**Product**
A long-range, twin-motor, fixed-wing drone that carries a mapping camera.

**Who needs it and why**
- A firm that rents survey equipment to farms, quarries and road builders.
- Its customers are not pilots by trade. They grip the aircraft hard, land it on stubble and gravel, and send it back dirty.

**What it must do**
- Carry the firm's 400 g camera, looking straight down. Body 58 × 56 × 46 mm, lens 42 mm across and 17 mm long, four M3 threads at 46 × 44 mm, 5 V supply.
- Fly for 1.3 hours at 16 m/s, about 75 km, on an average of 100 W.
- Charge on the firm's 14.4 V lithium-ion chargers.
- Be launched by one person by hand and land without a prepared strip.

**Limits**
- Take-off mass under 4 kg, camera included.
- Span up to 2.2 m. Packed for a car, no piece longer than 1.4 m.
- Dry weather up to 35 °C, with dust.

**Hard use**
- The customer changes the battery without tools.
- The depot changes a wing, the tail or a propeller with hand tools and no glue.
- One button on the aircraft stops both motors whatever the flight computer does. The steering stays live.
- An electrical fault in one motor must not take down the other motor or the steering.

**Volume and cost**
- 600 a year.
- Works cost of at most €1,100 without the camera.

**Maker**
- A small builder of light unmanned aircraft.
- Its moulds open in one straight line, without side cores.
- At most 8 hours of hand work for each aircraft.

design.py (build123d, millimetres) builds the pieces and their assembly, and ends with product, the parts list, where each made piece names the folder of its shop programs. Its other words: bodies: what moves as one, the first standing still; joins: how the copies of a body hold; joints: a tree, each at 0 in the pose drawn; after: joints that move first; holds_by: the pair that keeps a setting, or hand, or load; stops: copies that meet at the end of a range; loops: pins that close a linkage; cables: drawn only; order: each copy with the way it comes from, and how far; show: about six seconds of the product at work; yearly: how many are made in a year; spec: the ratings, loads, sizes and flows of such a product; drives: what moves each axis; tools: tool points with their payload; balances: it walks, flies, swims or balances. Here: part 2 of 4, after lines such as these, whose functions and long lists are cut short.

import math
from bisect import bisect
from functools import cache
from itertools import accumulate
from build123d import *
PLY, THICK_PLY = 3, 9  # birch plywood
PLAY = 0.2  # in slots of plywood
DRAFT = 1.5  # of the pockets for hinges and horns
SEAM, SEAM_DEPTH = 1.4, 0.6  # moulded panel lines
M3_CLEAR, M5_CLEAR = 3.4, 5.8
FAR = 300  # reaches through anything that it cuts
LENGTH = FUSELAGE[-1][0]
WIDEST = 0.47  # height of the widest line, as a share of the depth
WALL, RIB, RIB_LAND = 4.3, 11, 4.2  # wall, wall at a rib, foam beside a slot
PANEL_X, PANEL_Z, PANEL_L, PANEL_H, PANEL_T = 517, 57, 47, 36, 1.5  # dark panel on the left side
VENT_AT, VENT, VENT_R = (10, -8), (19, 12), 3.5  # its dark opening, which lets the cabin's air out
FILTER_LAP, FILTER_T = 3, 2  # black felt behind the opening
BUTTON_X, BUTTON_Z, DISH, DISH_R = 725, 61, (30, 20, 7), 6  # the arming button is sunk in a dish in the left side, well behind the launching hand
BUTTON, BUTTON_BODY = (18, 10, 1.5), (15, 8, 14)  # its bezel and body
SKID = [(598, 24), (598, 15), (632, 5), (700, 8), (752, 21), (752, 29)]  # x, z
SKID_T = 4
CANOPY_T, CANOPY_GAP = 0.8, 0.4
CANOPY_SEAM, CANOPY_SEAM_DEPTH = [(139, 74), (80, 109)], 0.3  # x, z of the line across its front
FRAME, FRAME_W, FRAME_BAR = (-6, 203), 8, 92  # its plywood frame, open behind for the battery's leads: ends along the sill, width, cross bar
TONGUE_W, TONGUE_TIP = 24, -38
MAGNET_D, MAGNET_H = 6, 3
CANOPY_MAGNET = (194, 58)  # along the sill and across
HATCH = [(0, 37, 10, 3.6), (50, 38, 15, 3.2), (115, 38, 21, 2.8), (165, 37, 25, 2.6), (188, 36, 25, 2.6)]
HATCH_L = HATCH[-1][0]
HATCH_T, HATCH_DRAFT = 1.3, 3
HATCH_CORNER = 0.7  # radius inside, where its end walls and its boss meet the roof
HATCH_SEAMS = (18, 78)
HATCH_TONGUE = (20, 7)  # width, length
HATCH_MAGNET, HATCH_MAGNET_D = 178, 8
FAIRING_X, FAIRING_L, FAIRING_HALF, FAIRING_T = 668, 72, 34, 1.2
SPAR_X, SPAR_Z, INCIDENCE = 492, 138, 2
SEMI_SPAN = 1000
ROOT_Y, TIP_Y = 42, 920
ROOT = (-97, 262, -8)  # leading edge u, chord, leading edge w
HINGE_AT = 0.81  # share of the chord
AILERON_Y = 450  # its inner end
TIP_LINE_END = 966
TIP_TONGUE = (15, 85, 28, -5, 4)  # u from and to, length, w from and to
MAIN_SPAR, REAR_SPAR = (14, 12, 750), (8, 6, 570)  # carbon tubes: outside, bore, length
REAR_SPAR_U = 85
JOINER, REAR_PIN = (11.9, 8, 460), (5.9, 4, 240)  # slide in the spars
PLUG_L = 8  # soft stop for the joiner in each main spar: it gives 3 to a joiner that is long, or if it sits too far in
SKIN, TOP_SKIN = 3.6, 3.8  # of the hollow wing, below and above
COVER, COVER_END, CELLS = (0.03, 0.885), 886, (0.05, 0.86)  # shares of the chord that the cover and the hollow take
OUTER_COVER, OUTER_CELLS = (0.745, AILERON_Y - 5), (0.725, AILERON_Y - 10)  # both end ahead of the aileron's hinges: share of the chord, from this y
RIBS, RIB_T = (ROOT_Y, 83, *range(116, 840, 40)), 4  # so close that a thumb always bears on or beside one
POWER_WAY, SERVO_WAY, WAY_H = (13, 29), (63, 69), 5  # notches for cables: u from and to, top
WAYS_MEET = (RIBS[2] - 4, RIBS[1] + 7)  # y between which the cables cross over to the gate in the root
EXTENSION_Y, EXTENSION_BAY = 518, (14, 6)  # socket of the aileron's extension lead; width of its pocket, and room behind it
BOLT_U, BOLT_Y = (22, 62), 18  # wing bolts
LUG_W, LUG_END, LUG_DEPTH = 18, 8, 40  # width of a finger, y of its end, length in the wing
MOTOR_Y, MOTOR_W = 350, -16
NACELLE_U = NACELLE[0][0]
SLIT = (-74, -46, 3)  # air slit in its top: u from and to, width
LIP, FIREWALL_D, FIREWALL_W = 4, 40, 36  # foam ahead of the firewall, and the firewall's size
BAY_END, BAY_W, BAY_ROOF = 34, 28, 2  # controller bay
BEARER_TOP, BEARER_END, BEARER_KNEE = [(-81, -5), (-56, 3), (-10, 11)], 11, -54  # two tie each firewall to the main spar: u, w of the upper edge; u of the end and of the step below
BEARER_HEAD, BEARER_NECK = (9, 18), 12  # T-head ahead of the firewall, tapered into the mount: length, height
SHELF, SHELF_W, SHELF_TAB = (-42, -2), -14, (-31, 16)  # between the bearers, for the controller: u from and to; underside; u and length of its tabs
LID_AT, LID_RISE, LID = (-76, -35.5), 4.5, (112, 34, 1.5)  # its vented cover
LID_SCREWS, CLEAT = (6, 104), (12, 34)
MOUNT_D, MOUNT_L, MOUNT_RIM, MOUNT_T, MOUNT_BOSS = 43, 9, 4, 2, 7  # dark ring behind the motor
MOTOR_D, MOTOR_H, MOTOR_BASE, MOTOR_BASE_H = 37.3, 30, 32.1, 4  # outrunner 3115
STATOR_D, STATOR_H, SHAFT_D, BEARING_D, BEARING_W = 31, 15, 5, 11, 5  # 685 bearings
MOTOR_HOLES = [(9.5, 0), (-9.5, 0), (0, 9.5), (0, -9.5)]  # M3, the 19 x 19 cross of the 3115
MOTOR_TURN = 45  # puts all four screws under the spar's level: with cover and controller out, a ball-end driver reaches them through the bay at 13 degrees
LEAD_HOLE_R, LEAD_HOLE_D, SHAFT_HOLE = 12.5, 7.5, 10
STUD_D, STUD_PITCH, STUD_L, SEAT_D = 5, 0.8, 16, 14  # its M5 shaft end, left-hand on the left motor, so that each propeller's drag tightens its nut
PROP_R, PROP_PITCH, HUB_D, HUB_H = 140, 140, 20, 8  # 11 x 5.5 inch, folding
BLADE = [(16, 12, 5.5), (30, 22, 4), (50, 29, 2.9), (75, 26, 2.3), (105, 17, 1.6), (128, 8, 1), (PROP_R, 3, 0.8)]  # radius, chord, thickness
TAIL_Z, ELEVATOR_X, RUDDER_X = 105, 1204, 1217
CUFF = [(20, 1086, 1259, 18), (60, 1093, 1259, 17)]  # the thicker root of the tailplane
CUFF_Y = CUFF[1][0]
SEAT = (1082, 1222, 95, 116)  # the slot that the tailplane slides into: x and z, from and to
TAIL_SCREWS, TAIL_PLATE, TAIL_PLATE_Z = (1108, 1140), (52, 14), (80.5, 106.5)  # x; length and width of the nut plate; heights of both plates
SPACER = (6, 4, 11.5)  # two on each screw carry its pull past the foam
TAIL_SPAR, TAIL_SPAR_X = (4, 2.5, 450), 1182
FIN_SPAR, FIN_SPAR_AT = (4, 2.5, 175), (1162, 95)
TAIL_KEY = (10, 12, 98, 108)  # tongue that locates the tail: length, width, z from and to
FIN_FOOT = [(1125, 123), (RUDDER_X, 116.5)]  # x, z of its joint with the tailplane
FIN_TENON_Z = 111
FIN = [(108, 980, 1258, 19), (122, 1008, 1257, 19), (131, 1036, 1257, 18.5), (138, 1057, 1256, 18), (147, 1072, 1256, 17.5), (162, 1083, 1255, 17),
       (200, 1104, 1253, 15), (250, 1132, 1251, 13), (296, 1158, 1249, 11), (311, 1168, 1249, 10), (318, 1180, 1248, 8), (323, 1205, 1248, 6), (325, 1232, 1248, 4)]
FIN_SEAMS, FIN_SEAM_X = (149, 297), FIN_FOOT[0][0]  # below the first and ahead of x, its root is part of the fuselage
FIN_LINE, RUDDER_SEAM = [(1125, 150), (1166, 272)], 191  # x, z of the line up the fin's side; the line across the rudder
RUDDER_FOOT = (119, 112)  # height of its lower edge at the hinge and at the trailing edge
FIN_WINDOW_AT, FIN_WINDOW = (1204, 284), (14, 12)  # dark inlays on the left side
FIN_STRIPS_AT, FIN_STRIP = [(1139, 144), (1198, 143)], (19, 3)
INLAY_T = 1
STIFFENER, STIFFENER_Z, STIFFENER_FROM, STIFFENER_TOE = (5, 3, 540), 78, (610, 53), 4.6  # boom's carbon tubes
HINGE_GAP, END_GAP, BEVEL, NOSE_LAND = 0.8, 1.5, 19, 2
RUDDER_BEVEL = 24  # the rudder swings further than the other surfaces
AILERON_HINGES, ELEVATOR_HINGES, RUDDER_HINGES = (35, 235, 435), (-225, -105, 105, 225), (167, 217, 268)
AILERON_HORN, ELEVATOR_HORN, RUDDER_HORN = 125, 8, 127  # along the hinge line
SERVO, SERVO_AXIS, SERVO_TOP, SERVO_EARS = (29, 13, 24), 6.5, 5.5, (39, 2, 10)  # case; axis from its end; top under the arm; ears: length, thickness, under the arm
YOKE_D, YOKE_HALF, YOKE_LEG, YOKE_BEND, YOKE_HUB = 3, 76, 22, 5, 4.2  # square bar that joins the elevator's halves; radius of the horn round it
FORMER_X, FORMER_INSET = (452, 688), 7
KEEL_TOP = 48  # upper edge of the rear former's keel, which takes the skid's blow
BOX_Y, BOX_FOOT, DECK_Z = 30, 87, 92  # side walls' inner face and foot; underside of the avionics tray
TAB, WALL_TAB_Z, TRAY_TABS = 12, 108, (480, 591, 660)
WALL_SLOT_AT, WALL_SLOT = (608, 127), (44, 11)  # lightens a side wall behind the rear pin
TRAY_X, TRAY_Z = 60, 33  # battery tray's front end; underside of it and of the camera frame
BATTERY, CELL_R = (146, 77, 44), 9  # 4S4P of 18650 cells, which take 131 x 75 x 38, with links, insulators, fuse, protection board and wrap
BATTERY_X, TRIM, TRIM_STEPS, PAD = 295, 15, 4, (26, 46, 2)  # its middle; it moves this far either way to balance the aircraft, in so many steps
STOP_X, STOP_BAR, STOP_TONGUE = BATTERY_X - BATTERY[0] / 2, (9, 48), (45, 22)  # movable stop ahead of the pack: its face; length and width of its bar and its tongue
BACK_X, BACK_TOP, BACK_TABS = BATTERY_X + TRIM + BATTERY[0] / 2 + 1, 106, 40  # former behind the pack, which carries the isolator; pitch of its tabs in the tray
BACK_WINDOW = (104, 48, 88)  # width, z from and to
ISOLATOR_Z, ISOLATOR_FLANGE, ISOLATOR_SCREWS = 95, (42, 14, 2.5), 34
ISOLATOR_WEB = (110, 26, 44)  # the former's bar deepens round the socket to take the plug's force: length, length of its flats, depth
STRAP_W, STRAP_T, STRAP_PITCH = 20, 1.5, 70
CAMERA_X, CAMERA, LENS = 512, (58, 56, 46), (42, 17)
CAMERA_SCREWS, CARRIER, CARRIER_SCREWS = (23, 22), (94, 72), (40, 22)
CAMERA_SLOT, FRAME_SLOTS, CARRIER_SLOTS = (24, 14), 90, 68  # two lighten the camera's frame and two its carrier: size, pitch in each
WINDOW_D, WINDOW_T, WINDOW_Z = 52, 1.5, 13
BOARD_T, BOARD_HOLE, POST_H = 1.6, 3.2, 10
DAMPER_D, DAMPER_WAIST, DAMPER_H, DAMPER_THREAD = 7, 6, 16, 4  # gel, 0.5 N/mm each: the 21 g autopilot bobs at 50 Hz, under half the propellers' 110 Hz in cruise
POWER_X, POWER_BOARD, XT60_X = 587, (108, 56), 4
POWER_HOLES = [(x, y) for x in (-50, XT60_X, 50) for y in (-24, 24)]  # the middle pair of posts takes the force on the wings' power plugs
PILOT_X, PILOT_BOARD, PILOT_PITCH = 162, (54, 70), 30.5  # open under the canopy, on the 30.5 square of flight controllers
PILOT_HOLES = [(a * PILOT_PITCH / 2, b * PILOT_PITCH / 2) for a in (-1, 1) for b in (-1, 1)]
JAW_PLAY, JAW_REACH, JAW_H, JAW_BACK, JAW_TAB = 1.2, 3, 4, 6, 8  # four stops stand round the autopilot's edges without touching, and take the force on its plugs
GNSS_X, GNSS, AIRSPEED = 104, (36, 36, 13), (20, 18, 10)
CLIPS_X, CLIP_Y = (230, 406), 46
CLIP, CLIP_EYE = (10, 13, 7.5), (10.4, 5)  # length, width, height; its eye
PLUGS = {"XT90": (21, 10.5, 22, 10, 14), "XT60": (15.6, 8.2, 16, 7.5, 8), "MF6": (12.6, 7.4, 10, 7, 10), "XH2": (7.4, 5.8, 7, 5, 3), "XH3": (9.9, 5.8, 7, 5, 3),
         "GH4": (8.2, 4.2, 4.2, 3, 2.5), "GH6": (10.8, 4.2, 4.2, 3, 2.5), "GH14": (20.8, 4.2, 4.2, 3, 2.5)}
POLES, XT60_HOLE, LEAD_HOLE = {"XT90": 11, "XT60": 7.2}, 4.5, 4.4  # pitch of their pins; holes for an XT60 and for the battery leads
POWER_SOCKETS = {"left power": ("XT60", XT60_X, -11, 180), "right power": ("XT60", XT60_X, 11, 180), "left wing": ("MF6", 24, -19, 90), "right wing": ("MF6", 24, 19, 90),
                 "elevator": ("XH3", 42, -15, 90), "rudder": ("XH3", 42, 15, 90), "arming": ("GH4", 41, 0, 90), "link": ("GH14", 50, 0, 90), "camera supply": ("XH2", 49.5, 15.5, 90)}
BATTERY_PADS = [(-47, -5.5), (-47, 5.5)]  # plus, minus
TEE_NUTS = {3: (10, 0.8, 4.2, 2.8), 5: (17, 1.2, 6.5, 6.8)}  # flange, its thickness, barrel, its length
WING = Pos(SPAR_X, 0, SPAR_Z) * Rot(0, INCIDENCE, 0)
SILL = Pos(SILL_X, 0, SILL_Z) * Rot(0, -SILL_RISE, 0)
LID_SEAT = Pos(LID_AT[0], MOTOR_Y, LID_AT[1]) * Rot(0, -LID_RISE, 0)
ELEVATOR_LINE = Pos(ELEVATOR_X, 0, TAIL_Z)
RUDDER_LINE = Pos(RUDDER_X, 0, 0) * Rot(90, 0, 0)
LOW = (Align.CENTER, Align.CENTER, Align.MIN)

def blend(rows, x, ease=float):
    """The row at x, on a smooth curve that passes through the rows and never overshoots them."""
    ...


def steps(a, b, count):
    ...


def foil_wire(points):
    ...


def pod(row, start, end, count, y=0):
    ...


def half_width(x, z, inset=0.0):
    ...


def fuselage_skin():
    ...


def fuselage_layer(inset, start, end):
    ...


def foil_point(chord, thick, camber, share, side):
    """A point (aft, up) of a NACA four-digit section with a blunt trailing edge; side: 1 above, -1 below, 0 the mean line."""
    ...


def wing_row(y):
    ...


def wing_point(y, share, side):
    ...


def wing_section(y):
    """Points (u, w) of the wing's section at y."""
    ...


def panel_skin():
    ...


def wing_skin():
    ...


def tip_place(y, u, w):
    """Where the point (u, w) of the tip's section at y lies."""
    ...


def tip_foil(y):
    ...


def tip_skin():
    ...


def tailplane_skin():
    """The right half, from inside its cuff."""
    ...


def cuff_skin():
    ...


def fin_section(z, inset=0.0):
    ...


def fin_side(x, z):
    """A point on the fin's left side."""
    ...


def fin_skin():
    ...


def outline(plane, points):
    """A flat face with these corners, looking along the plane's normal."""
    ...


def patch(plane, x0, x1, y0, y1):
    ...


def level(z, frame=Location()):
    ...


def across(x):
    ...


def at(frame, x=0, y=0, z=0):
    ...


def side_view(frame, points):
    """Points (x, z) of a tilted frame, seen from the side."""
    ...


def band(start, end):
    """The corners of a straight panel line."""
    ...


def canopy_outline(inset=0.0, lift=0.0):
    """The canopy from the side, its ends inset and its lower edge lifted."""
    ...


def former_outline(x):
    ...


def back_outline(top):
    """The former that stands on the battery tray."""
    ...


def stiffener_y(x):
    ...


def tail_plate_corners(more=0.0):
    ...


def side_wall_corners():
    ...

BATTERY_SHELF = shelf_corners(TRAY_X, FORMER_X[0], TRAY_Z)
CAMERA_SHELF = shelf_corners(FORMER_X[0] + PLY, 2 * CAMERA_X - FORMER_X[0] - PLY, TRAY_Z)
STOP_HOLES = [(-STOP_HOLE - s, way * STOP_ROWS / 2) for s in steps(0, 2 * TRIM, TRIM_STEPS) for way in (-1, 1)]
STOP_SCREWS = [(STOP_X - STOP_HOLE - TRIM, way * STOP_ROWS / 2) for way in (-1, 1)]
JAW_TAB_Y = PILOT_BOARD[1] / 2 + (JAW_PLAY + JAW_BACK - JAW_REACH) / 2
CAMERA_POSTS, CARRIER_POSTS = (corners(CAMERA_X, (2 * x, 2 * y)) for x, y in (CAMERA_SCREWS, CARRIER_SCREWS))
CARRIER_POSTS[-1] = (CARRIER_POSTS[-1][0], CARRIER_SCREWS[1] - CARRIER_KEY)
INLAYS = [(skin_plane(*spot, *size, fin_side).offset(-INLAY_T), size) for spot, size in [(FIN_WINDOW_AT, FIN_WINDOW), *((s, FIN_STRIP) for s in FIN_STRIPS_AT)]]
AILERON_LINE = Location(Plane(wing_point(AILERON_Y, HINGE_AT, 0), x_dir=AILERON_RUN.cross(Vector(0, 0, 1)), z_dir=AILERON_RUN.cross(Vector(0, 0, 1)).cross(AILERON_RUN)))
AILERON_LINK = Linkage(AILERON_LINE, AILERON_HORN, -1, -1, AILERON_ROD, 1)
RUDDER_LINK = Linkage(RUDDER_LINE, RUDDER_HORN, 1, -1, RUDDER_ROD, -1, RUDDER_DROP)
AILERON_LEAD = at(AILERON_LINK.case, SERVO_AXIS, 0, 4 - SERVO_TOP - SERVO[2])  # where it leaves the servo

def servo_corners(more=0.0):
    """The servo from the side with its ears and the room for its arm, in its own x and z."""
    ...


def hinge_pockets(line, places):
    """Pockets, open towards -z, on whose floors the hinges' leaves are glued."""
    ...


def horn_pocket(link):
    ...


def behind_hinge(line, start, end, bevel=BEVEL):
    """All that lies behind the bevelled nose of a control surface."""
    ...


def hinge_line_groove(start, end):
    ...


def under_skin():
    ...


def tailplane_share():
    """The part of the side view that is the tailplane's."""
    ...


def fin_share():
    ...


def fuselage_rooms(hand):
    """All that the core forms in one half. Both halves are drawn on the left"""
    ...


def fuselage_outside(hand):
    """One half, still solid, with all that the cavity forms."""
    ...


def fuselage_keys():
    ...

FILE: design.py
def make_right_fuselage_half():
    with BuildPart() as half:
        add(fuselage_outside("right"))
        add(fuselage_rooms("right"), mode=Mode.SUBTRACT)
        mirror(about=Plane.XZ, mode=Mode.REPLACE)
        add(fuselage_keys())
    return half.part


def canopy_seam(depth):
    with BuildPart() as line:
        extrude(outline(Plane.XZ, band(*CANOPY_SEAM)), amount=100, both=True)
        add(fuselage_layer(depth, 50, 200), mode=Mode.SUBTRACT)
    return line.part


def make_canopy():
    with BuildPart() as canopy:
        extrude(Plane.XZ * canopy_outline(CANOPY_GAP, CANOPY_GAP), amount=100, both=True)
        add(fuselage_skin(), mode=Mode.INTERSECT)
        add(under_skin(), mode=Mode.SUBTRACT)
        add(canopy_seam(CANOPY_SEAM_DEPTH), mode=Mode.SUBTRACT)
    with BuildPart() as upright:  # its own frame is the sill's
        add(SILL.inverse() * canopy.part)
    return upright.part


def hatch_body(wall, low):
    """The top hatch as a solid, or the room in it. Its widest line lies under the rim, which gives the sides their draft."""
    def row(s):
        _, half, high, full = blend(HATCH, s)
        rise = high + HATCH_DRAFT - wall
        return s, half - wall, -HATCH_DRAFT - rise * WIDEST / (1 - WIDEST), high - wall, full, full

    lean = math.tan(math.radians(HATCH_DRAFT))
    with BuildPart() as body:
        add(pod(row, -1, HATCH_L + 1, 8))
        ends = [(wall + lean * low, low), (HATCH_L - wall - lean * low, low), (HATCH_L - wall - lean * 40, 40), (wall + lean * 40, 40)]
        extrude(outline(Plane.XZ, ends), amount=60, both=True, mode=Mode.INTERSECT)
    return body.part


@cache
def hatch_room():
    with BuildPart() as room:
        add(hatch_body(HATCH_T, -1))
        with BuildSketch():  # boss for the magnet
            with Locations((HATCH_MAGNET, 0)):
                Circle(HATCH_MAGNET_D / 2 + 1.1)
        extrude(amount=30, taper=-0.7, mode=Mode.SUBTRACT)
        roof = room.faces().filter_by(GeomType.BSPLINE).sort_by(SortBy.AREA)[-1]
        fillet([edge for edge in roof.edges() if edge.bounding_box().max.Z > 0], HATCH_CORNER)
        with Locations((HATCH_MAGNET, 0, -1)):
            Cylinder(HATCH_MAGNET_D / 2 + 0.1, MAGNET_H + 1, align=LOW)
            Cone(HATCH_MAGNET_D / 2 - 0.2, HATCH_MAGNET_D / 2 - 0.5, HATCH[-1][2] - 1, align=LOW)
        fillet(room.faces().filter_by(Plane.XY).sort_by(Axis.Z)[-1].edges(), HATCH_CORNER)
    return room.part


@cache
def hatch_outside():
    with BuildPart() as lines:
        for s in HATCH_SEAMS:
            extrude(patch(across(s), -50, 50, 4, 40), amount=0.8)
        add(hatch_body(0.3, -1), mode=Mode.SUBTRACT)
    with BuildPart() as hatch:
        add(hatch_body(0, 0))
        add(lines.part, mode=Mode.SUBTRACT)
        extrude(patch(Plane.XY, -HATCH_TONGUE[1], 1, -HATCH_TONGUE[0] / 2, HATCH_TONGUE[0] / 2), amount=HATCH_T, taper=HATCH_DRAFT)
    return hatch.part


def make_top_hatch():
    with BuildPart() as hatch:
        add(hatch_outside())
        add(hatch_room(), mode=Mode.SUBTRACT)
    return hatch.part


def fairing_outline():
    with BuildSketch() as plan:
        with Locations((FAIRING_X, 0)):
            Ellipse(FAIRING_L, FAIRING_HALF)
        split(bisect_by=across(FAIRING_X))
    return plan.sketch


def make_rear_fairing():
    with BuildPart() as fairing:
        extrude(level(DECK_Z) * fairing_outline(), amount=100, dir=(0, 0, 1))
        add(fuselage_layer(-FAIRING_T, FAIRING_X - 20, FAIRING_X + FAIRING_L + 20), mode=Mode.INTERSECT)
        add(fuselage_skin(), mode=Mode.SUBTRACT)
    return fairing.part


def panel_outline(more=0.0):
    with BuildSketch() as shape:
        RectangleRounded(PANEL_L + 2 * more, PANEL_H + 2 * more, 4 + more)
    return shape.sketch


def vent_outline(more=0.0):
    with BuildSketch() as shape:
        with Locations(VENT_AT):
            RectangleRounded(VENT[0] + 2 * more, VENT[1] + 2 * more, VENT_R + more)
    return shape.sketch


def make_side_panel():
    with BuildPart() as panel:
        with BuildSketch():
            add(panel_outline())
            add(vent_outline(), mode=Mode.SUBTRACT)
        extrude(amount=PANEL_T)
    return panel.part


def make_vent_filter():
    with BuildPart() as felt:
        extrude(vent_outline(FILTER_LAP), amount=FILTER_T)
    return felt.part


def dish_outline(more=0.0):
    with BuildSketch() as shape:
        RectangleRounded(DISH[0] + 2 * more, DISH[1] + 2 * more, DISH_R + more)
    return shape.sketch


def make_button_plate():
    with BuildPart() as plate:
        with BuildSketch():
            add(dish_outline(-0.4))
            Rectangle(BUTTON_BODY[0] + 2 * PLAY, BUTTON_BODY[1] + 2 * PLAY, mode=Mode.SUBTRACT)
        extrude(amount=PANEL_T)
    return plate.part


def make_skid():
    with BuildPart() as skid:
        with BuildSketch() as side:
            add(outline(Plane.XY, SKID))
            fillet(side.vertices().sort_by(Axis.Y)[:2], 40)
        extrude(amount=SKID_T)
    return skid.part


@cache
def camera_hatch_holes():
    """The lens's well and the ways to the screws"""
    with BuildPart() as holes:
        with Locations((CAMERA_X, 0, 0)):
            Cylinder(LENS[0] / 2 + 1, 40, align=LOW)
            Cylinder(WINDOW_D / 2 + PLAY, WINDOW_Z + WINDOW_T, align=LOW)
        with Locations(*CAMERA_POSTS, *CARRIER_POSTS):
            Cylinder(3.5, 40, align=LOW)
    return holes.part


def make_camera_hatch():
    with BuildPart() as hatch:
        extrude(patch(level(TRAY_Z - PLY), CAMERA_X - CARRIER[0] / 2, CAMERA_X + CARRIER[0] / 2, -CARRIER[1] / 2, CARRIER[1] / 2), amount=-40)
        add(fuselage_skin(), mode=Mode.INTERSECT)
        add(camera_hatch_holes(), mode=Mode.SUBTRACT)
    return hatch.part


# ---------------------------------------------------------------- wing

def below(w):
    """A plane that looks down, at that height in the wing; its y is the wing's, reversed."""
    return Plane((0, 0, w), x_dir=(1, 0, 0), z_dir=(0, 0, -1))


def ceiling(side, depth, shares, start, end, apron=0):
    """All that lies under the wing's upper (1) or lower (-1) surface, moved in by depth, between two shares of the chord and two places on the span."""
    wires = []
    for y in (start, end):
        line = [wing_point(y, t * t, side) - Vector(0, 0, side * depth) for t in steps(*map(math.sqrt, shares), 7)]
        feet = [Vector(p.X + lean, y, -80) for p, lean in ((line[-1], 2 + apron), (line[0], -2 - apron))]
        if apron:  # level ground ahead and behind
            feet = [line[-1] + Vector(apron, 0, 0), *feet, line[0] - Vector(apron, 0, 0)]
        wires.append(Wire([Edge.make_spline(line, parameters=list(range(8))), *Wire.make_polygon([line[-1], *feet, line[0]], close=False).edges()]))
    return Solid.make_loft(wires, ruled=True)


def aileron_strip(share, start):
    """All that lies behind that share of the chord, from y = start outward."""
    edge = [(wing_point(y, share, 0).X, y) for y in (start, TIP_Y)]
    return Solid.extrude(outline(level(-90), [*edge, (FAR, TIP_Y), (FAR, start)]), (0, 0, 130))


@cache
def cover_block():
    with BuildPart() as block:
        add(ceiling(-1, SKIN, COVER, ROOT_Y - 10, COVER_END))
        add(aileron_strip(*OUTER_COVER), mode=Mode.SUBTRACT)
    return block.part


def lug_corners():
    """The wing's lug in the plan: y, and u from the middle between the bolts."""
    half = (BOLT_U[1] - BOLT_U[0]) / 2
    out, inner = half + LUG_W / 2, half - LUG_W / 2
    return [(LUG_END, out), (LUG_END, inner), (ROOT_Y + 2, inner), (ROOT_Y + 2, -inner), (LUG_END, -inner), (LUG_END, -out), (ROOT_Y + LUG_DEPTH, -out), (ROOT_Y + LUG_DEPTH, out)]


def bearer_slots(side):
    """Both slots for a nacelle's bearers, from their outline."""
    return [Solid.extrude(outline(Plane.XZ.offset(-y), side), (0, PLY, 0)) for y in (MOTOR_Y - BAY_W / 2 - PLY, MOTOR_Y + BAY_W / 2)]


SPARS = ((0, MAIN_SPAR), (REAR_SPAR_U, REAR_SPAR))


@cache
def belly_pockets():
    """What is sunk into the underside of wing and cover alike: the controller's bay and the servo's pocket"""
    y0, y1 = -MOTOR_Y - BAY_W / 2, -MOTOR_Y + BAY_W / 2
    wall = NACELLE_U + LIP
    lid = Plane(LID_SEAT * Rot(180, 0, 0))
    with BuildPart() as pockets:
        extrude(patch(below(BAY_ROOF), wall + 1, BAY_END, y0, y1), amount=50)
        extrude(patch(below(MOTOR_W + BEARER_HEAD[1] / 2), NACELLE_U - 1, BEARER_KNEE + 1, y0 - PLY, y1 + PLY), amount=40)
        with BuildSketch(across(NACELLE_U - 1)):  # way in for the mount's bosses
            with Locations((MOTOR_Y, MOTOR_W - 20)):
                SlotCenterToCenter(40, BAY_W + PLY, rotation=90)
        extrude(amount=LIP + 2)
        with BuildSketch(across(wall)):  # the firewall's slot
            with Locations((MOTOR_Y, MOTOR_W)):
                add(firewall_outline())
                Rectangle(FIREWALL_W, 40, align=(Align.CENTER, Align.MAX))
        extrude(amount=PLY)
        extrude(patch(lid, -0.5, LID[0] + 0.5, -40, 40), amount=10)
        for s in LID_SCREWS:
            extrude(patch(lid.offset(-PLY), s - CLEAT[0] / 2, s + CLEAT[0] / 2, -CLEAT[1] / 2, CLEAT[1] / 2), amount=PLY + 1)
        servo = Plane(AILERON_LINK.case * Pos(0, -SERVO[1] / 2, 0) * Rot(90, 0, 0))
        extrude(outline(servo, servo_corners()), amount=-30)
        lead = AILERON_LEAD  # its plug lies beside it
        extrude(patch(below(lead.Z + PLUGS["XH3"][1] / 2), lead.X - 2, (sum(SERVO_WAY) + EXTENSION_BAY[0]) / 2, -lead.Y - 3, EXTENSION_BAY[1] - EXTENSION_Y), amount=30)
    return pockets.part

@cache
def wing_pockets():
    """All that the lower mould forms in the wing"""
    middle, gate = sum(BOLT_U) / 2, (BOLT_U[1] - BOLT_U[0] - LUG_W) / 2
    lead, bay = AILERON_LEAD, EXTENSION_Y - EXTENSION_BAY[1]
    with BuildPart() as pockets:
        add(ceiling(1, TOP_SKIN, CELLS, ROOT_Y + 1, COVER_END - 6))
        add(aileron_strip(*OUTER_CELLS), mode=Mode.SUBTRACT)
        with BuildSketch(level(-90)):
            with Locations(*[(0, y + RIB_T / 2) for y in RIBS]):
                Rectangle(2 * FAR, RIB_T)
        extrude(amount=130, mode=Mode.SUBTRACT)
        extrude(patch(level(0), middle - gate - LUG_W - 2, middle + gate + LUG_W + 2, ROOT_Y, ROOT_Y + LUG_DEPTH + 2), amount=40, mode=Mode.SUBTRACT)  # bed of the lug
        bed = Plane(AILERON_LINK.case * Pos(0, -30, 0) * Rot(90, 0, 0))
        extrude(patch(bed, SERVO_AXIS - SERVO[0] - 9, SERVO_AXIS + 9, -SERVO_TOP - SERVO[2] - 4, -SERVO_TOP), amount=-120, mode=Mode.SUBTRACT)  # bed of the servo
        extrude(patch(level(-90), lead.X - 2 - RIB_LAND, (sum(SERVO_WAY) + EXTENSION_BAY[0]) / 2 + RIB_LAND, bay - RIB_LAND, lead.Y + 3 + RIB_LAND), amount=130, mode=Mode.SUBTRACT)  # and of its plug
        add(cover_block())
        add(belly_pockets())
        add(bearer_slots([*BEARER_TOP, (BEARER_END + PLAY, BEARER_TOP[-1][1]), (BEARER_END + PLAY, -30), (BEARER_TOP[0][0], -30)]))
        for u, (d, _, length) in SPARS:
            with BuildSketch(Plane.XZ.offset(10 - ROOT_Y)):
                with Locations((u, -15)):
                    SlotCenterToCenter(30, d, rotation=90)
            extrude(amount=PLY - 10 - length)
        # notches for the lug, the power leads and the servo's lead
        extrude(patch(below(0), middle - gate - LUG_W, middle + gate + LUG_W, -ROOT_Y - LUG_DEPTH, 5 - ROOT_Y), amount=30)
        extrude(patch(below(WAY_H), middle - gate, middle + gate, -RIBS[1] - RIB_T - 1, 5 - ROOT_Y), amount=30)
        extrude(patch(below(WAY_H), *POWER_WAY, -MOTOR_Y, -WAYS_MEET[0]), amount=30)
        extrude(patch(below(WAY_H), *SERVO_WAY, -bay - 1, -WAYS_MEET[0]), amount=30)
        add(hinge_pockets(AILERON_LINE, AILERON_HINGES))
        u0, u1, length, _, top = TIP_TONGUE
        extrude(patch(below(top), u0, u1, -TIP_Y - 5, length - TIP_Y), amount=25)
    return pockets.part


@cache
def wing_outside():
    with BuildPart() as wing:
        add(wing_skin())
        extrude(patch(level(-30, AILERON_LINE), -HINGE_GAP, 100, 0, TIP_Y), amount=60, mode=Mode.SUBTRACT)
        add(hinge_line_groove(wing_point(ROOT_Y - 5, HINGE_AT, 1), wing_point(AILERON_Y + 5, HINGE_AT, 1)), mode=Mode.SUBTRACT)
        with BuildSketch(level(BAY_ROOF - 1)):
            with Locations(((SLIT[0] + SLIT[1]) / 2, MOTOR_Y)):
                SlotOverall(SLIT[1] - SLIT[0], SLIT[2])
        extrude(amount=30, mode=Mode.SUBTRACT)
    return wing.part


@cache
def make_right_wing():
    with BuildPart() as wing:
        add(wing_outside())
        add(wing_pockets(), mode=Mode.SUBTRACT)
    return wing.part


@cache
def saddles():
    """They close the ribs' notches under the spars"""
    with BuildPart() as blocks:
        for u, (d, _, length) in SPARS:
            for y in (y for y in RIBS if y + RIB_T <= ROOT_Y - PLY + length and (u > BAY_END or abs(y - MOTOR_Y) > BAY_W / 2)):
                nose, chord, _ = wing_row(y)
                foot = wing_point(y, (u - nose) / chord, -1).Z + SKIN / 2
                extrude(patch(level(foot), u - d / 2 + 0.2, u + d / 2 - 0.2, y, y + RIB_T), amount=-d / 4 - foot)
            with Locations(Location((u, 0, 0), (-90, 0, 0))):
                Cylinder(d / 2, SEMI_SPAN, align=LOW, mode=Mode.SUBTRACT)
    return blocks.part


@cache
def cover_outside():
    with BuildPart() as cover:
        add(wing_skin())
        add(cover_block(), mode=Mode.INTERSECT)
        extrude(patch(level(SHELF_W), BEARER_KNEE, BEARER_END + PLAY, MOTOR_Y - BAY_W / 2 - PLY, MOTOR_Y + BAY_W / 2 + PLY), amount=20, mode=Mode.SUBTRACT)  # ledges for the bearers
    return cover.part


@cache
def make_right_spar_cover():
    with BuildPart() as cover:
        add(cover_outside())
        add(belly_pockets(), mode=Mode.SUBTRACT)
        add(saddles())
    return cover.part


@cache
def make_right_wing_tip():
    line = [Vector(tip_place(y, *foil_point(*tip_foil(y), HINGE_AT, 1))) for y in (TIP_Y, TIP_LINE_END)]
    u0, u1, length, bottom, top = TIP_TONGUE
    with BuildPart() as tip:
        add(tip_skin())
        add(hinge_line_groove(line[0] - (line[1] - line[0]) * 0.05 - Vector(0, 0, 0.2), line[1] - Vector(0, 0, 0.3)), mode=Mode.SUBTRACT)
        extrude(patch(level(bottom), u0, u1, TIP_Y - length, TIP_Y + 2), amount=top - bottom)
    return tip.part


@cache
def aileron_outside():
    with BuildPart() as aileron:
        add(panel_skin())
        add(behind_hinge(AILERON_LINE, END_GAP, TIP_Y), mode=Mode.INTERSECT)
        split(bisect_by=Plane.XZ.offset(END_GAP - TIP_Y))
    return aileron.part


@cache
def aileron_pockets():
    with BuildPart() as pockets:
        add(hinge_pockets(AILERON_LINE, AILERON_HINGES))
        extrude(horn_pocket(AILERON_LINK), amount=12, taper=-DRAFT)
    return pockets.part


@cache
def make_right_aileron():
    with BuildPart() as aileron:
        add(aileron_outside())
        add(aileron_pockets(), mode=Mode.SUBTRACT)
    return aileron.part


def left_of(right):
    with BuildPart() as left:
        mirror(right, about=Plane.XZ)
    return left.part


def make_left_wing():
    return left_of(make_right_wing())


def make_left_spar_cover():
    return left_of(make_right_spar_cover())


def make_left_wing_tip():
    return left_of(make_right_wing_tip())


def make_left_aileron():
    return left_of(make_right_aileron())


# ---------------------------------------------------------------- tail

@cache
def tailplane_outside():
    middle = sum(TAIL_SCREWS) / 2
    with BuildPart() as cone:  # the end of the tail cone
        extrude(outline(Plane.XZ, tailplane_share()), amount=40, both=True)
        add(fuselage_skin(), mode=Mode.INTERSECT)
    with BuildPart() as tail:
        add(tailplane_skin())
        split(bisect_by=across(ELEVATOR_X - HINGE_GAP), keep=Keep.BOTTOM)
        mirror(about=Plane.XZ)
        add(cuff_skin())
        add(cone.part)
        extrude(patch(level(TAIL_KEY[2]), SEAT[0] - TAIL_KEY[0], SEAT[0] + 1, -TAIL_KEY[1] / 2, TAIL_KEY[1] / 2), amount=TAIL_KEY[3] - TAIL_KEY[2])
        # pocket for the nut plate and the fin's tenon, holes for screws and the fin's spar
        extrude(patch(level(TAIL_PLATE_Z[1]), middle - TAIL_PLATE[0] / 2, middle + TAIL_PLATE[0] / 2, -TAIL_PLATE[1] / 2, TAIL_PLATE[1] / 2), amount=30, mode=Mode.SUBTRACT)
        with Locations(*[(x, 0, TAIL_Z) for x in TAIL_SCREWS]):
            Cylinder(SPACER[0] / 2, 40, mode=Mode.SUBTRACT)
        with Locations((FIN_SPAR_AT[0], 0, TAIL_Z)):
            Cylinder(FIN_SPAR[0] / 2, 60, mode=Mode.SUBTRACT)
        for ends in ((-YOKE_HALF - 2, -CUFF_Y - 0.3), (CUFF_Y + 0.3, YOKE_HALF + 2)):  # notches right through, for the bends of the elevator's joiner
            extrude(patch(level(TAIL_Z), ELEVATOR_X - YOKE_D, ELEVATOR_X, *ends), amount=CUFF[1][3], both=True, mode=Mode.SUBTRACT)
    return tail.part


@cache
def tailplane_pockets():
    """Grooves in the underside for spar, elevator joiner and horn"""
    with BuildPart() as pockets:
        with BuildSketch(Plane.XZ):
            with Locations((TAIL_SPAR_X, TAIL_Z - 10)):
                SlotCenterToCenter(20, TAIL_SPAR[0], rotation=90)
        extrude(amount=TAIL_SPAR[2] / 2, both=True)
        with BuildSketch(Plane.XZ):
            with Locations((ELEVATOR_X, TAIL_Z - 10)):
                SlotCenterToCenter(20, YOKE_D + 2, rotation=90)
        extrude(amount=CUFF_Y + 1, both=True)
        extrude(patch(below(TAIL_Z + YOKE_HUB + 0.8), ELEVATOR_X - 10, ELEVATOR_X + 10, -ELEVATOR_HORN - 3, 3 - ELEVATOR_HORN), amount=25)
        extrude(patch(below(TAIL_Z - 8), ELEVATOR_X - 12, ELEVATOR_X + 14, -ELEVATOR_HORN - 14, 5 - ELEVATOR_HORN), amount=12)
        add(hinge_pockets(ELEVATOR_LINE, ELEVATOR_HINGES))
    return pockets.part


def make_tailplane():
    with BuildPart() as tail:
        add(tailplane_outside())
        add(tailplane_pockets(), mode=Mode.SUBTRACT)
    return tail.part


@cache
def elevator_outside():
    with BuildPart() as elevator:
        add(tailplane_skin())
        add(behind_hinge(ELEVATOR_LINE, CUFF_Y + END_GAP, FAR), mode=Mode.INTERSECT)
    return elevator.part


@cache
def elevator_pockets():
    half = YOKE_D / 2
    with BuildPart() as pockets:
        add(hinge_pockets(ELEVATOR_LINE, [y for y in ELEVATOR_HINGES if y > 0]))
        leg = [(-2, CUFF_Y), (half, CUFF_Y), (half, YOKE_HALF - YOKE_BEND), (YOKE_BEND, YOKE_HALF - half), (YOKE_LEG + 1, YOKE_HALF - half), (YOKE_LEG + 1, YOKE_HALF + half), (-2, YOKE_HALF + half)]
        extrude(outline(level(half, ELEVATOR_LINE), leg), amount=-12)  # bed for the joiner's leg
    return pockets.part


@cache
def make_right_elevator():
    with BuildPart() as elevator:
        add(elevator_outside())
        add(elevator_pockets(), mode=Mode.SUBTRACT)
    return elevator.part


def make_left_elevator():
    return left_of(make_right_elevator())


@cache
def fin_lines(heights):
    with BuildPart() as lines:
        for z in heights:
            extrude(patch(level(z), SEAT[0] - 30, RUDDER_X + 20, -20, 20), amount=SEAM)
            extrude(Face(foil_wire([(x, y, z - 1) for x, y, _ in fin_section(z + SEAM / 2, SEAM_DEPTH)])), amount=SEAM + 2, dir=(0, 0, 1), mode=Mode.SUBTRACT)
    return lines.part


@cache
def fin_outside():
    middle = sum(TAIL_SCREWS) / 2
    with BuildPart() as fin:
        extrude(outline(Plane.XZ, fin_share()), amount=40, both=True)
        add(fin_skin(), mode=Mode.INTERSECT)
        split(bisect_by=across(RUDDER_X - HINGE_GAP), keep=Keep.BOTTOM)
        extrude(patch(level(FIN_TENON_Z), FIN_SEAM_X, middle + TAIL_PLATE[0] / 2, -TAIL_PLATE[1] / 2, TAIL_PLATE[1] / 2), amount=FIN_FOOT[0][1] - FIN_TENON_Z + 1)
        add(fin_lines(FIN_SEAMS), mode=Mode.SUBTRACT)
        for way in (1, -1):
            add(hinge_line_groove(*(Vector(x, way * (fin_side(x, z).Y - PLAY / 2), z) for x, z in FIN_LINE)), mode=Mode.SUBTRACT)
        for plane, (length, height) in INLAYS:
            extrude(patch(plane, -length / 2 - 0.1, length / 2 + 0.1, -height / 2 - 0.1, height / 2 + 0.1), amount=3, mode=Mode.SUBTRACT)
    return fin.part


@cache
def fin_pockets():
    """In its right side"""
    with BuildPart() as pockets:
        with BuildSketch(level(FIN_SPAR_AT[1])):
            with Locations((FIN_SPAR_AT[0], 10)):
                SlotCenterToCenter(20, FIN_SPAR[0], rotation=90)
        extrude(amount=FIN_SPAR[2])
        add(hinge_pockets(RUDDER_LINE, RUDDER_HINGES))
    return pockets.part


def make_fin():
    with BuildPart() as fin:
        add(fin_outside())
        add(fin_pockets(), mode=Mode.SUBTRACT)
    return fin.part


@cache
def rudder_outside():
    with BuildPart() as rudder:
        add(fin_skin())
        add(behind_hinge(RUDDER_LINE, FIN[0][0] + 1, FIN[-1][0] + 5, RUDDER_BEVEL), mode=Mode.INTERSECT)
        extrude(outline(Plane.XZ, [(RUDDER_X - 1, RUDDER_FOOT[0]), (LENGTH + 1, RUDDER_FOOT[1]), (LENGTH + 1, 0), (RUDDER_X - 1, 0)]), amount=20, both=True, mode=Mode.SUBTRACT)
        add(fin_lines((*FIN_SEAMS, RUDDER_SEAM)), mode=Mode.SUBTRACT)
    return rudder.part


@cache
def rudder_pockets():
    with BuildPart() as pockets:
        add(hinge_pockets(RUDDER_LINE, RUDDER_HINGES))
        extrude(horn_pocket(RUDDER_LINK), amount=12, taper=-DRAFT)
    return pockets.part


def make_rudder():
    with BuildPart() as rudder:
        add(rudder_outside())
        add(rudder_pockets(), mode=Mode.SUBTRACT)
    return rudder.part


def inlay(length, height):
    with BuildPart() as plate:
        with BuildSketch():
            RectangleRounded(length, height, 0.8)
        extrude(amount=INLAY_T)
    return plate.part


def make_fin_window():
    return inlay(*FIN_WINDOW)


def make_fin_strip():
    return inlay(*FIN_STRIP)


# ---------------------------------------------------------------- plywood and other flat pieces

def former(x, windows):
    with BuildPart() as plate:
        with BuildSketch():
            add(former_outline(x))
            for half, low, high in windows:
                with Locations((0, (low + high) / 2)):
                    RectangleRounded(2 * half, high - low, 8, mode=Mode.SUBTRACT)
            with Locations((0, WALL_TAB_Z)), GridLocations(2 * BOX_Y + PLY, 0, 2, 1):
                Rectangle(PLY + PLAY, TAB + PLAY, mode=Mode.SUBTRACT)
            if x < SPAR_X:  # slots for the battery tray and the camera frame
                with Locations((0, TRAY_Z + PLY / 2)), GridLocations(BOX_Y, 0, 3, 1):
                    Rectangle(TAB + PLAY, PLY + PLAY, mode=Mode.SUBTRACT)
            else:  # notches for the boom's stiffeners
                y = stiffener_y(x + PLY)
                with Locations((0, STIFFENER_Z)), GridLocations(2 * y + 20 - STIFFENER[0] - PLAY, 0, 2, 1):
                    Rectangle(20, STIFFENER[0] + PLAY, mode=Mode.SUBTRACT)
                Rectangle(SKID_T + PLAY, 2 * SKID[-1][1] - 3, mode=Mode.SUBTRACT)  # and for the skid
        extrude(amount=PLY)
    return plate.part


def make_front_former():
    return former(FORMER_X[0], [(50, 42, 95), (25, 100, 141)])


def make_rear_former():
    return former(FORMER_X[1], [(36, KEEL_TOP, DECK_Z - 2), (24, 96, 121)])


def make_battery_stop():
    """Two screws hold it through any pair of its holes."""
    with BuildPart() as stop:
        with BuildSketch():
            for length, width in (STOP_BAR, STOP_TONGUE):
                RectangleRounded(length, width, 2, align=(Align.MAX, Align.CENTER))
            with Locations(*STOP_HOLES):
                Circle(M3_CLEAR / 2, mode=Mode.SUBTRACT)
        extrude(amount=THICK_PLY)
    return stop.part


def make_board_stop():
    """Its origin is on the tray, under the autopilot's edge."""
    low, high, back = DAMPER_H - JAW_PLAY, DAMPER_H + BOARD_T + JAW_PLAY, JAW_PLAY + JAW_BACK
    with BuildPart() as stop:
        with BuildSketch() as side:
            add(patch(Plane.XY, -JAW_REACH, back, 0, high + JAW_H))
            fillet(side.vertices().group_by(Axis.Y)[-1], 2)
            add(patch(Plane.XY, -JAW_REACH, JAW_PLAY, low, high), mode=Mode.SUBTRACT)
            with Locations((JAW_TAB_Y - PILOT_BOARD[1] / 2, -PLY / 2)):
                Rectangle(JAW_TAB, PLY)
        extrude(amount=PLY)
    return stop.part


def make_battery_former():
    width, foot, head = BACK_WINDOW
    tip, flat, edge = (size / 2 for size in ISOLATOR_WEB)
    with BuildPart() as former:
        with BuildSketch():
            add(back_outline(BACK_TOP))
            with Locations((0, TRAY_Z + PLY / 2)), GridLocations(BACK_TABS, 0, 2, 1):
                Rectangle(TAB, PLY)
            with Locations((0, (foot + head) / 2)):
                RectangleRounded(width, head - foot, 8, mode=Mode.SUBTRACT)
            with Locations((0, TRAY_Z + PLY)), GridLocations(2 * CLIP_Y - 4, 0, 2, 1):  # ways for leads
                RectangleRounded(CLIP[1], 2 * CLIP[2], 3, mode=Mode.SUBTRACT)
            with Locations((0, ISOLATOR_Z)):
                Polygon((-tip, 0), (-flat, -edge), (flat, -edge), (tip, 0), (flat, edge), (-flat, edge))
                Rectangle(PLUGS["XT90"][0] + 2 * PLAY, PLUGS["XT90"][1] + 2 * PLAY, mode=Mode.SUBTRACT)
                with GridLocations(ISOLATOR_SCREWS, 0, 2, 1):
                    Circle(TEE_NUTS[3][2] / 2 + 0.05, mode=Mode.SUBTRACT)
        extrude(amount=PLY, dir=(0, 0, 1))
    return former.part


def make_side_wall():
    (u0, u1), side, tab, top = BOLT_U, LUG_W / 2 + 2 * PLAY, (TAB + PLAY) / 2, 2 * PLAY
    lower = -PLY - THICK_PLY - PLAY / 2
    opening = [(u0 - side, top), (u0 - side, -PLY - PLAY), (u0 - tab, -PLY - PLAY), (u0 - tab, lower), (u0 + tab, lower), (u0 + tab, -6), (u1 - tab, -6), (u1 - tab, lower),
               (u1 + tab, lower), (u1 + tab, -PLY - PLAY), (u1 + side, -PLY - PLAY), (u1 + side, top), (u1 - side, top), (u1 - side, WAY_H + 1), (u0 + side, WAY_H + 1), (u0 + side, top)]
    with BuildPart() as wall:
        with BuildSketch():
            add(outline(Plane.XY, side_wall_corners()))
            with Locations(*[(x + PLY / 2, WALL_TAB_Z) for x in FORMER_X]):
                Rectangle(PLY, TAB)
            for spot, tube in zip(side_view(WING, [(0, 0), (REAR_SPAR_U, 0)]), (JOINER, REAR_PIN)):
                with Locations(spot):
                    Circle(tube[0] / 2 + 0.15, mode=Mode.SUBTRACT)
            add(outline(Plane.XY, side_view(WING, opening)), mode=Mode.SUBTRACT)
            with Locations(*[(x, DECK_Z + PLY / 2) for x in TRAY_TABS]):
                Rectangle(TAB + PLAY, PLY + PLAY, mode=Mode.SUBTRACT)
            with Locations((sum(FORMER_X) / 2, WALL_TAB_Z - 1)), GridLocations(54, 0, 4, 1):
                SlotOverall(48, 17, mode=Mode.SUBTRACT)
            with Locations(WALL_SLOT_AT):
                SlotOverall(*WALL_SLOT, mode=Mode.SUBTRACT)
        extrude(amount=PLY)
    return wall.part


def make_nut_plate():
    with BuildPart() as plate:
        with BuildSketch():
            Rectangle(2 * BOX_Y, LUG_W + 2)
            Rectangle(2 * (BOX_Y + PLY), TAB)
            with GridLocations(2 * BOLT_Y, 0, 2, 1):
                Circle(TEE_NUTS[5][2] / 2 + 0.05, mode=Mode.SUBTRACT)
        extrude(amount=THICK_PLY)
    return plate.part


def make_avionics_tray():
    with BuildPart() as tray:
        with BuildSketch():
            add(patch(Plane.XY, FORMER_X[0] + PLY, FORMER_X[1], -BOX_Y, BOX_Y))
            with Locations(*[(x, 0) for x in TRAY_TABS]):
                Rectangle(TAB, 2 * (BOX_Y + PLY))
            with Locations((POWER_X, 0)), Locations(*POWER_HOLES):
                Circle(M3_CLEAR / 2, mode=Mode.SUBTRACT)
            for x, length, width in ((510, 38, 48), (538, 30, 34), (POWER_X + XT60_X - 23, 32, 48), (POWER_X + XT60_X + 23, 32, 48), (FORMER_X[1] - 24, 36, 48)):  # ways for leads and air
                with Locations((x, 0)):
                    RectangleRounded(length, width, 4, mode=Mode.SUBTRACT)
        extrude(amount=PLY)
    return tray.part


def make_battery_tray():
    with BuildPart() as tray:
        with BuildSketch():
            add(outline(Plane.XY, BATTERY_SHELF))
            with Locations((FORMER_X[0] + PLY / 2, 0)):
                Rectangle(PLY, TAB)
            with Locations((BATTERY_X, 0)), GridLocations(STRAP_PITCH, BATTERY[1] + STRAP_T, 2, 2):
                Rectangle(STRAP_W + 2, PLY, mode=Mode.SUBTRACT)
            with Locations((BACK_X + PLY / 2, 0)), GridLocations(0, BACK_TABS, 1, 2):
                Rectangle(PLY + PLAY, TAB + PLAY, mode=Mode.SUBTRACT)
            with Locations(*STOP_SCREWS):
                Circle(TEE_NUTS[3][2] / 2 + 0.05, mode=Mode.SUBTRACT)
            with Locations((PILOT_X, 0)):
                with Locations(*PILOT_HOLES):
                    Circle(M3_CLEAR / 2, mode=Mode.SUBTRACT)
                with GridLocations(PILOT_PITCH, 2 * JAW_TAB_Y, 2, 2):
                    Rectangle(PLY + PLAY, JAW_TAB + PLAY, mode=Mode.SUBTRACT)
            for x, length, width in ((GNSS_X, 24, 24), (136, 10, 64), (PILOT_X, 20, 78), (229, 34, 76), (BATTERY_X, 30, 88), (363, 34, 86), (419, 54, 76)):  # to lighten it
                with Locations((x, 0)):
                    RectangleRounded(length, width, 4, mode=Mode.SUBTRACT)
            for x, pitch, length, width in ((GNSS_X + 2, 53, 36, 13), (194, 58, 22, 22)):  # beside the satellite receiver and the stop's tongue
                with Locations((x, 0)), GridLocations(0, pitch, 1, 2):
                    RectangleRounded(length, width, 4, mode=Mode.SUBTRACT)
        extrude(amount=PLY)
    return tray.part


def make_battery_pad():
    with BuildPart() as pad:
        with BuildSketch():
            RectangleRounded(PAD[0], PAD[1], 4)
        extrude(amount=PAD[2])
    return pad.part


def make_camera_frame():
    with BuildPart() as frame:
        with BuildSketch():
            add(outline(Plane.XY, CAMERA_SHELF))
            with Locations((FORMER_X[0] + PLY / 2, 0)), GridLocations(0, 2 * BOX_Y, 1, 2):
                Rectangle(PLY, TAB)
            with Locations((CAMERA_X, 0)):
                RectangleRounded(CAMERA[0] + 8, CAMERA[1] + 18, 3, mode=Mode.SUBTRACT)
                with GridLocations(FRAME_SLOTS, 0, 2, 1):
                    SlotOverall(*CAMERA_SLOT, rotation=90, mode=Mode.SUBTRACT)
            with Locations(*CARRIER_POSTS):
                Circle(TEE_NUTS[3][2] / 2 + 0.05, mode=Mode.SUBTRACT)
        extrude(amount=PLY)
    return frame.part


def make_camera_carrier():
    with BuildPart() as carrier:
        with BuildSketch():
            RectangleRounded(*CARRIER, 2)
            Circle(LENS[0] / 2 + 1, mode=Mode.SUBTRACT)
            with GridLocations(CARRIER_SLOTS, 0, 2, 1):
                SlotOverall(*CAMERA_SLOT, rotation=90, mode=Mode.SUBTRACT)
            with Locations(*[(x - CAMERA_X, y) for x, y in CAMERA_POSTS + CARRIER_POSTS]):
                Circle(M3_CLEAR / 2, mode=Mode.SUBTRACT)
        extrude(amount=PLY)
    return carrier.part


def make_camera_window():
    with BuildPart() as window:
        Cylinder(WINDOW_D / 2, WINDOW_T, align=LOW)
    return window.part


def make_canopy_frame():
    stations = steps(*FRAME, 5)
    edge = [(s, half_width((p := at(SILL, s, 0, PLY)).X, p.Z, CANOPY_T) - 0.05) for s in stations]
    inner = [(s, blend(edge, s)[1] - FRAME_W) for s in (FRAME[0] + 10, *stations[1:-1], FRAME[1] + 1)]
    reach = blend(edge, FRAME_BAR)[1] - FRAME_W / 2
    with BuildPart() as frame:
        with BuildSketch():
            for rim, mode in ((edge, Mode.ADD), (inner, Mode.SUBTRACT)):
                with BuildLine():
                    Spline(*rim)
                    Line(rim[-1], (rim[-1][0], -rim[-1][1]))
                    Spline(*[(s, -y) for s, y in rim[::-1]])
                    Line((rim[0][0], -rim[0][1]), rim[0])
                make_face(mode=mode)
            add(patch(Plane.XY, TONGUE_TIP, FRAME[0] + 1, -TONGUE_W / 2, TONGUE_W / 2))
            add(patch(Plane.XY, FRAME_BAR, FRAME_BAR + FRAME_W, -reach, reach))
            with Locations((CANOPY_MAGNET[0], 0)), GridLocations(0, 2 * CANOPY_MAGNET[1], 1, 2):
                Circle(MAGNET_D / 2 + 4)
                Circle(MAGNET_D / 2 + 0.05, mode=Mode.SUBTRACT)
        extrude(amount=PLY)
    return frame.part


def make_root_rib():
    (u0, u1), side = BOLT_U, LUG_W / 2 + PLAY
    with BuildPart() as rib:
        with BuildSketch():
            add(Face(foil_wire(wing_section(ROOT_Y)[::-1])))
            add(patch(Plane.XY, -FAR, ROOT[0] + 0.9 * ROOT[1], -50, 50), mode=Mode.INTERSECT)
            for u, (d, _, _) in SPARS:
                with Locations((u, 0)):
                    Circle(d / 2 + 0.05, mode=Mode.SUBTRACT)
            add(patch(Plane.XY, u0 - side, u1 + side, -PLY - PLAY / 2, PLAY / 2), mode=Mode.SUBTRACT)
            add(patch(Plane.XY, u0 + side, u1 - side, -6, WAY_H + 1), mode=Mode.SUBTRACT)
            with Locations((-44, -2)):
                SlotOverall(54, 14, mode=Mode.SUBTRACT)
        extrude(amount=PLY)
    return rib.part


def make_wing_lug():
    with BuildPart() as lug:
        with BuildSketch() as plan:
            add(outline(Plane.XY, lug_corners()))
            chamfer(plan.vertices().group_by(Axis.X)[0], 2)  # lead-in
            with Locations((BOLT_Y, 0)), GridLocations(0, BOLT_U[1] - BOLT_U[0], 1, 2):
                Circle(M5_CLEAR / 2, mode=Mode.SUBTRACT)
        extrude(amount=PLY)
    return lug.part


def firewall_outline():
    with BuildSketch() as shape:
        Circle(FIREWALL_D / 2)
        Rectangle(FIREWALL_W, FIREWALL_D + 2, mode=Mode.INTERSECT)
    return shape.sketch


def motor_holes(ways=4):
    """For the motor's screws, its shaft's end, its leads and its air."""
    with BuildSketch() as holes:
        Circle(SHAFT_HOLE / 2)
        with Locations(*MOTOR_HOLES):
            Circle(M3_CLEAR / 2)
        with PolarLocations(LEAD_HOLE_R, ways, -MOTOR_TURN):
            Circle(LEAD_HOLE_D / 2)
    return holes.sketch


def make_firewall():
    with BuildPart() as wall:
        with BuildSketch():
            add(firewall_outline(), rotation=90)
            add(motor_holes(2), rotation=MOTOR_TURN, mode=Mode.SUBTRACT)
            with GridLocations(0, BAY_W + 2 * PLY * 2, 1, 2):  # notches for the bearers' necks
                Rectangle(BEARER_NECK + PLAY, 4 * PLY, mode=Mode.SUBTRACT)
        extrude(amount=PLY)
    return wall.part

def make_motor_bearer():
    """Hooks round the firewall, and is threaded on the main spar."""
    front, back = NACELLE_U + LIP - PLAY / 2, NACELLE_U + LIP + PLY
    head, neck, nose = BEARER_HEAD[1] / 2, BEARER_NECK / 2, front - BEARER_HEAD[0]
    foot = side_view(LID_SEAT, [(LID_SCREWS[0] + way * CLEAT[0] / 2, PLY) for way in (1, -1)])  # stands on the cover's cleat
    hook = [(u, MOTOR_W + w) for u, w in ((back, -head - 3), (back, -neck), (front, -neck), (front, -head), (NACELLE_U + 1, -head), (nose, -neck), (nose, neck), (NACELLE_U + 1, head), (front, head), (front, neck), (back, neck))]
    with BuildPart() as bearer:
        with BuildSketch() as side:
            add(outline(Plane.XY, [*hook, *BEARER_TOP, (BEARER_END, BEARER_TOP[-1][1]), (BEARER_END, SHELF_W), (BEARER_KNEE, SHELF_W), *foot]))
            fillet(side.vertices().group_by(Axis.X)[-1], 6)
            Circle(MAIN_SPAR[0] / 2 + 0.05, mode=Mode.SUBTRACT)
            with Locations((SHELF_TAB[0], SHELF_W)):
                Rectangle(SHELF_TAB[1] + PLAY, 2 * PLY, mode=Mode.SUBTRACT)
            with Locations((SHELF_TAB[0], -2)):  # to lighten it
                SlotOverall(34, 7, rotation=5, mode=Mode.SUBTRACT)
        extrude(amount=PLY)
    return bearer.part


def make_controller_shelf():
    with BuildPart() as shelf:
        with BuildSketch():
            add(patch(Plane.XY, *SHELF, -BAY_W / 2, BAY_W / 2))
            with Locations((SHELF_TAB[0], 0)):
                Rectangle(SHELF_TAB[1], BAY_W + 2 * PLY)
            with Locations((sum(SHELF) / 2, 0)):  # for air
                SlotOverall(26, 12, mode=Mode.SUBTRACT)
        extrude(amount=PLY)
    return shelf.part


def make_cleat():
    with BuildPart() as cleat:
        with BuildSketch():
            Rectangle(*CLEAT)
        extrude(amount=PLY)
        Hole(TEE_NUTS[3][2] / 2 + 0.05)
    return cleat.part


def make_controller_cover():
    with BuildPart() as lid:
        with BuildSketch():
            with Locations((LID[0] / 2, 0)):
                RectangleRounded(LID[0], LID[1], 4)
                with GridLocations(11, 0, 7, 1):
                    SlotOverall(BAY_W - 6, 4, rotation=90, mode=Mode.SUBTRACT)
            with Locations(*[(s, 0) for s in LID_SCREWS]):
                Circle(M3_CLEAR / 2, mode=Mode.SUBTRACT)
        extrude(amount=LID[2])
    return lid.part


def make_tail_plate():
    with BuildPart() as plate:
        with BuildSketch():
            add(outline(Plane.XY, tail_plate_corners()))
            with Locations(*[(x, 0) for x in TAIL_SCREWS]):
                Circle(M3_CLEAR / 2, mode=Mode.SUBTRACT)
        extrude(amount=PLY)
    return plate.part


def make_tail_nut_plate():
    with BuildPart() as plate:
        with BuildSketch():
            RectangleRounded(*TAIL_PLATE, 2)
            with GridLocations(TAIL_SCREWS[1] - TAIL_SCREWS[0], 0, 2, 1):
                Circle(TEE_NUTS[3][2] / 2 + 0.05, mode=Mode.SUBTRACT)
        extrude(amount=PLY)
    return plate.part


def make_spar_plug():
    with BuildPart() as plug:
        Cylinder(MAIN_SPAR[1] / 2 - 0.05, PLUG_L, align=LOW)
    return plug.part


def board(size, holes):
    with BuildPart() as pcb:
        with BuildSketch():
            RectangleRounded(*size, 3)
            with Locations(*holes):
                Circle(BOARD_HOLE / 2, mode=Mode.SUBTRACT)
        extrude(amount=BOARD_T)
    return pcb.part


def make_power_board():
    with BuildPart() as pcb:
        add(board(POWER_BOARD, POWER_HOLES))
        with Locations(*[Pos(x, y) * Rot(0, 0, turn) for kind, x, y, turn in POWER_SOCKETS.values() if kind == "XT60"]), GridLocations(POLES["XT60"], 0, 2, 1):
            Hole(XT60_HOLE / 2)
        with Locations(*BATTERY_PADS):
            Hole(LEAD_HOLE / 2)
    return pcb.part


def make_autopilot():
    return board(PILOT_BOARD, PILOT_HOLES)


# ---------------------------------------------------------------- propeller drive

def make_motor_mount():
    r, lean = MOUNT_D / 2, math.tan(math.radians(1))
    with BuildPart() as mount:
        with BuildSketch(Plane.XZ) as section:
            Polygon((0, 0), (r - MOUNT_T, 0), (r - MOUNT_T + MOUNT_RIM * lean, MOUNT_RIM), (r - 0.8, MOUNT_RIM), (r - MOUNT_RIM * lean, MOUNT_RIM - 0.8), (r, 0),
                    (r - MOUNT_L * lean, -MOUNT_L), (r - MOUNT_T + MOUNT_L * lean, -MOUNT_L), (r - MOUNT_T, -MOUNT_T), (0, -MOUNT_T), align=None)
            fillet(section.vertices().group_by(Axis.X)[1], MOUNT_T / 4)
        revolve(axis=Axis.Z)
        with Locations(*[(x, y, -MOUNT_L - LIP) for x, y in MOTOR_HOLES]):  # bosses that bear on the firewall
            Cone(MOUNT_BOSS / 2 - 0.2, MOUNT_BOSS / 2, MOUNT_L + LIP - MOUNT_T, align=LOW)
        extrude(motor_holes(), amount=-MOUNT_L - LIP, taper=-0.7, mode=Mode.SUBTRACT)
    return mount.part


def make_motor_base():
    top = MOTOR_H - 3
    with BuildPart() as base:
        with BuildSketch():
            Circle(MOTOR_BASE / 2)
            with PolarLocations(MOTOR_BASE / 2, 4, 45):
                Circle(6, mode=Mode.SUBTRACT)  # open between the four arms
            with Locations(*MOTOR_HOLES):
                Circle(1.5, mode=Mode.SUBTRACT)
        extrude(amount=MOTOR_BASE_H)
        Cylinder(BEARING_D / 2 + 1.5, top, align=LOW)  # bearing tube that carries the stator
        Cylinder(BEARING_D / 2 - 1, top, align=LOW, mode=Mode.SUBTRACT)
        with Locations((0, 0, 0), (0, 0, top - BEARING_W)):
            Cylinder(BEARING_D / 2, BEARING_W, align=LOW, mode=Mode.SUBTRACT)
    return base.part


def make_motor_bearing():
    with BuildPart() as bearing:
        Cylinder(BEARING_D / 2, BEARING_W, align=LOW)
        with BuildSketch(Plane.XY, Plane.XY.offset(BEARING_W - 0.3)):  # shields
            Circle(BEARING_D / 2 - 0.8)
            Circle(SHAFT_D / 2 + 0.8, mode=Mode.SUBTRACT)
        extrude(amount=0.3, mode=Mode.SUBTRACT)
        Hole(SHAFT_D / 2 + 0.02)
    return bearing.part


def make_motor_stator():
    with BuildPart() as stator:
        with Locations((0, 0, (MOTOR_BASE_H + MOTOR_H - 2.6) / 2)):
            Cylinder(STATOR_D / 2, STATOR_H)  # the teeth's tips
            Cylinder(STATOR_D / 2 - 1, MOTOR_H - MOTOR_BASE_H - 4)  # the coils stand out at both ends
            Cylinder(BEARING_D / 2 + 1.5, MOTOR_H, mode=Mode.SUBTRACT)
            with PolarLocations(STATOR_D * 0.45, 12):
                Box(STATOR_D * 0.3, 1.2, MOTOR_H, mode=Mode.SUBTRACT)
    return stator.part


def make_motor_bell():
    r, foot = MOTOR_D / 2, MOTOR_BASE_H + 0.5
    with BuildPart() as bell:
        with BuildSketch(Plane.XZ):
            Polygon((0, -2), (SHAFT_D / 2 + 1, -2), (SHAFT_D / 2 + 1, -0.1), (SHAFT_D / 2, -0.1), (SHAFT_D / 2, MOTOR_H - 2.9), (STATOR_D / 2 + 0.3, MOTOR_H - 2.9),
                    (STATOR_D / 2 + 0.3, foot), (r, foot), (r, foot + 3), (r - 0.4, foot + 3), (r - 0.4, foot + 4), (r, foot + 4), (r, MOTOR_H - 9), (r - 0.4, MOTOR_H - 9),
                    (r - 0.4, MOTOR_H - 8), (r, MOTOR_H - 8), (r, MOTOR_H - 5), (r - 3, MOTOR_H - 1), (SEAT_D / 2, MOTOR_H - 1), (SEAT_D / 2, MOTOR_H),
                    (STUD_D / 2, MOTOR_H), (STUD_D / 2, MOTOR_H + STUD_L - 0.6), (STUD_D / 2 - 0.6, MOTOR_H + STUD_L), (0, MOTOR_H + STUD_L), align=None)
        revolve(axis=Axis.Z)
        with BuildSketch(Plane.XY.offset(MOTOR_H - 4)):
            with PolarLocations(11.5, 6, 30):
                RectangleRounded(6, 6.5, 1.2)  # air windows between six spokes
        extrude(amount=4, mode=Mode.SUBTRACT)
    return bell.part


def blade_section(r):
    _, chord, thick = blend(BLADE, r)
    twist = math.atan(PROP_PITCH / (2 * math.pi * max(r, 70)))
    lens = [(chord / 2 * math.cos(t), thick / 2 * math.sin(t) * (1 + 0.3 * math.cos(t))) for t in steps(0, 2 * math.pi, 10)[:-1]]
    return [(r, a * math.cos(twist) - b * math.sin(twist), HUB_H / 2 + a * math.sin(twist) + b * math.cos(twist)) for a, b in lens]
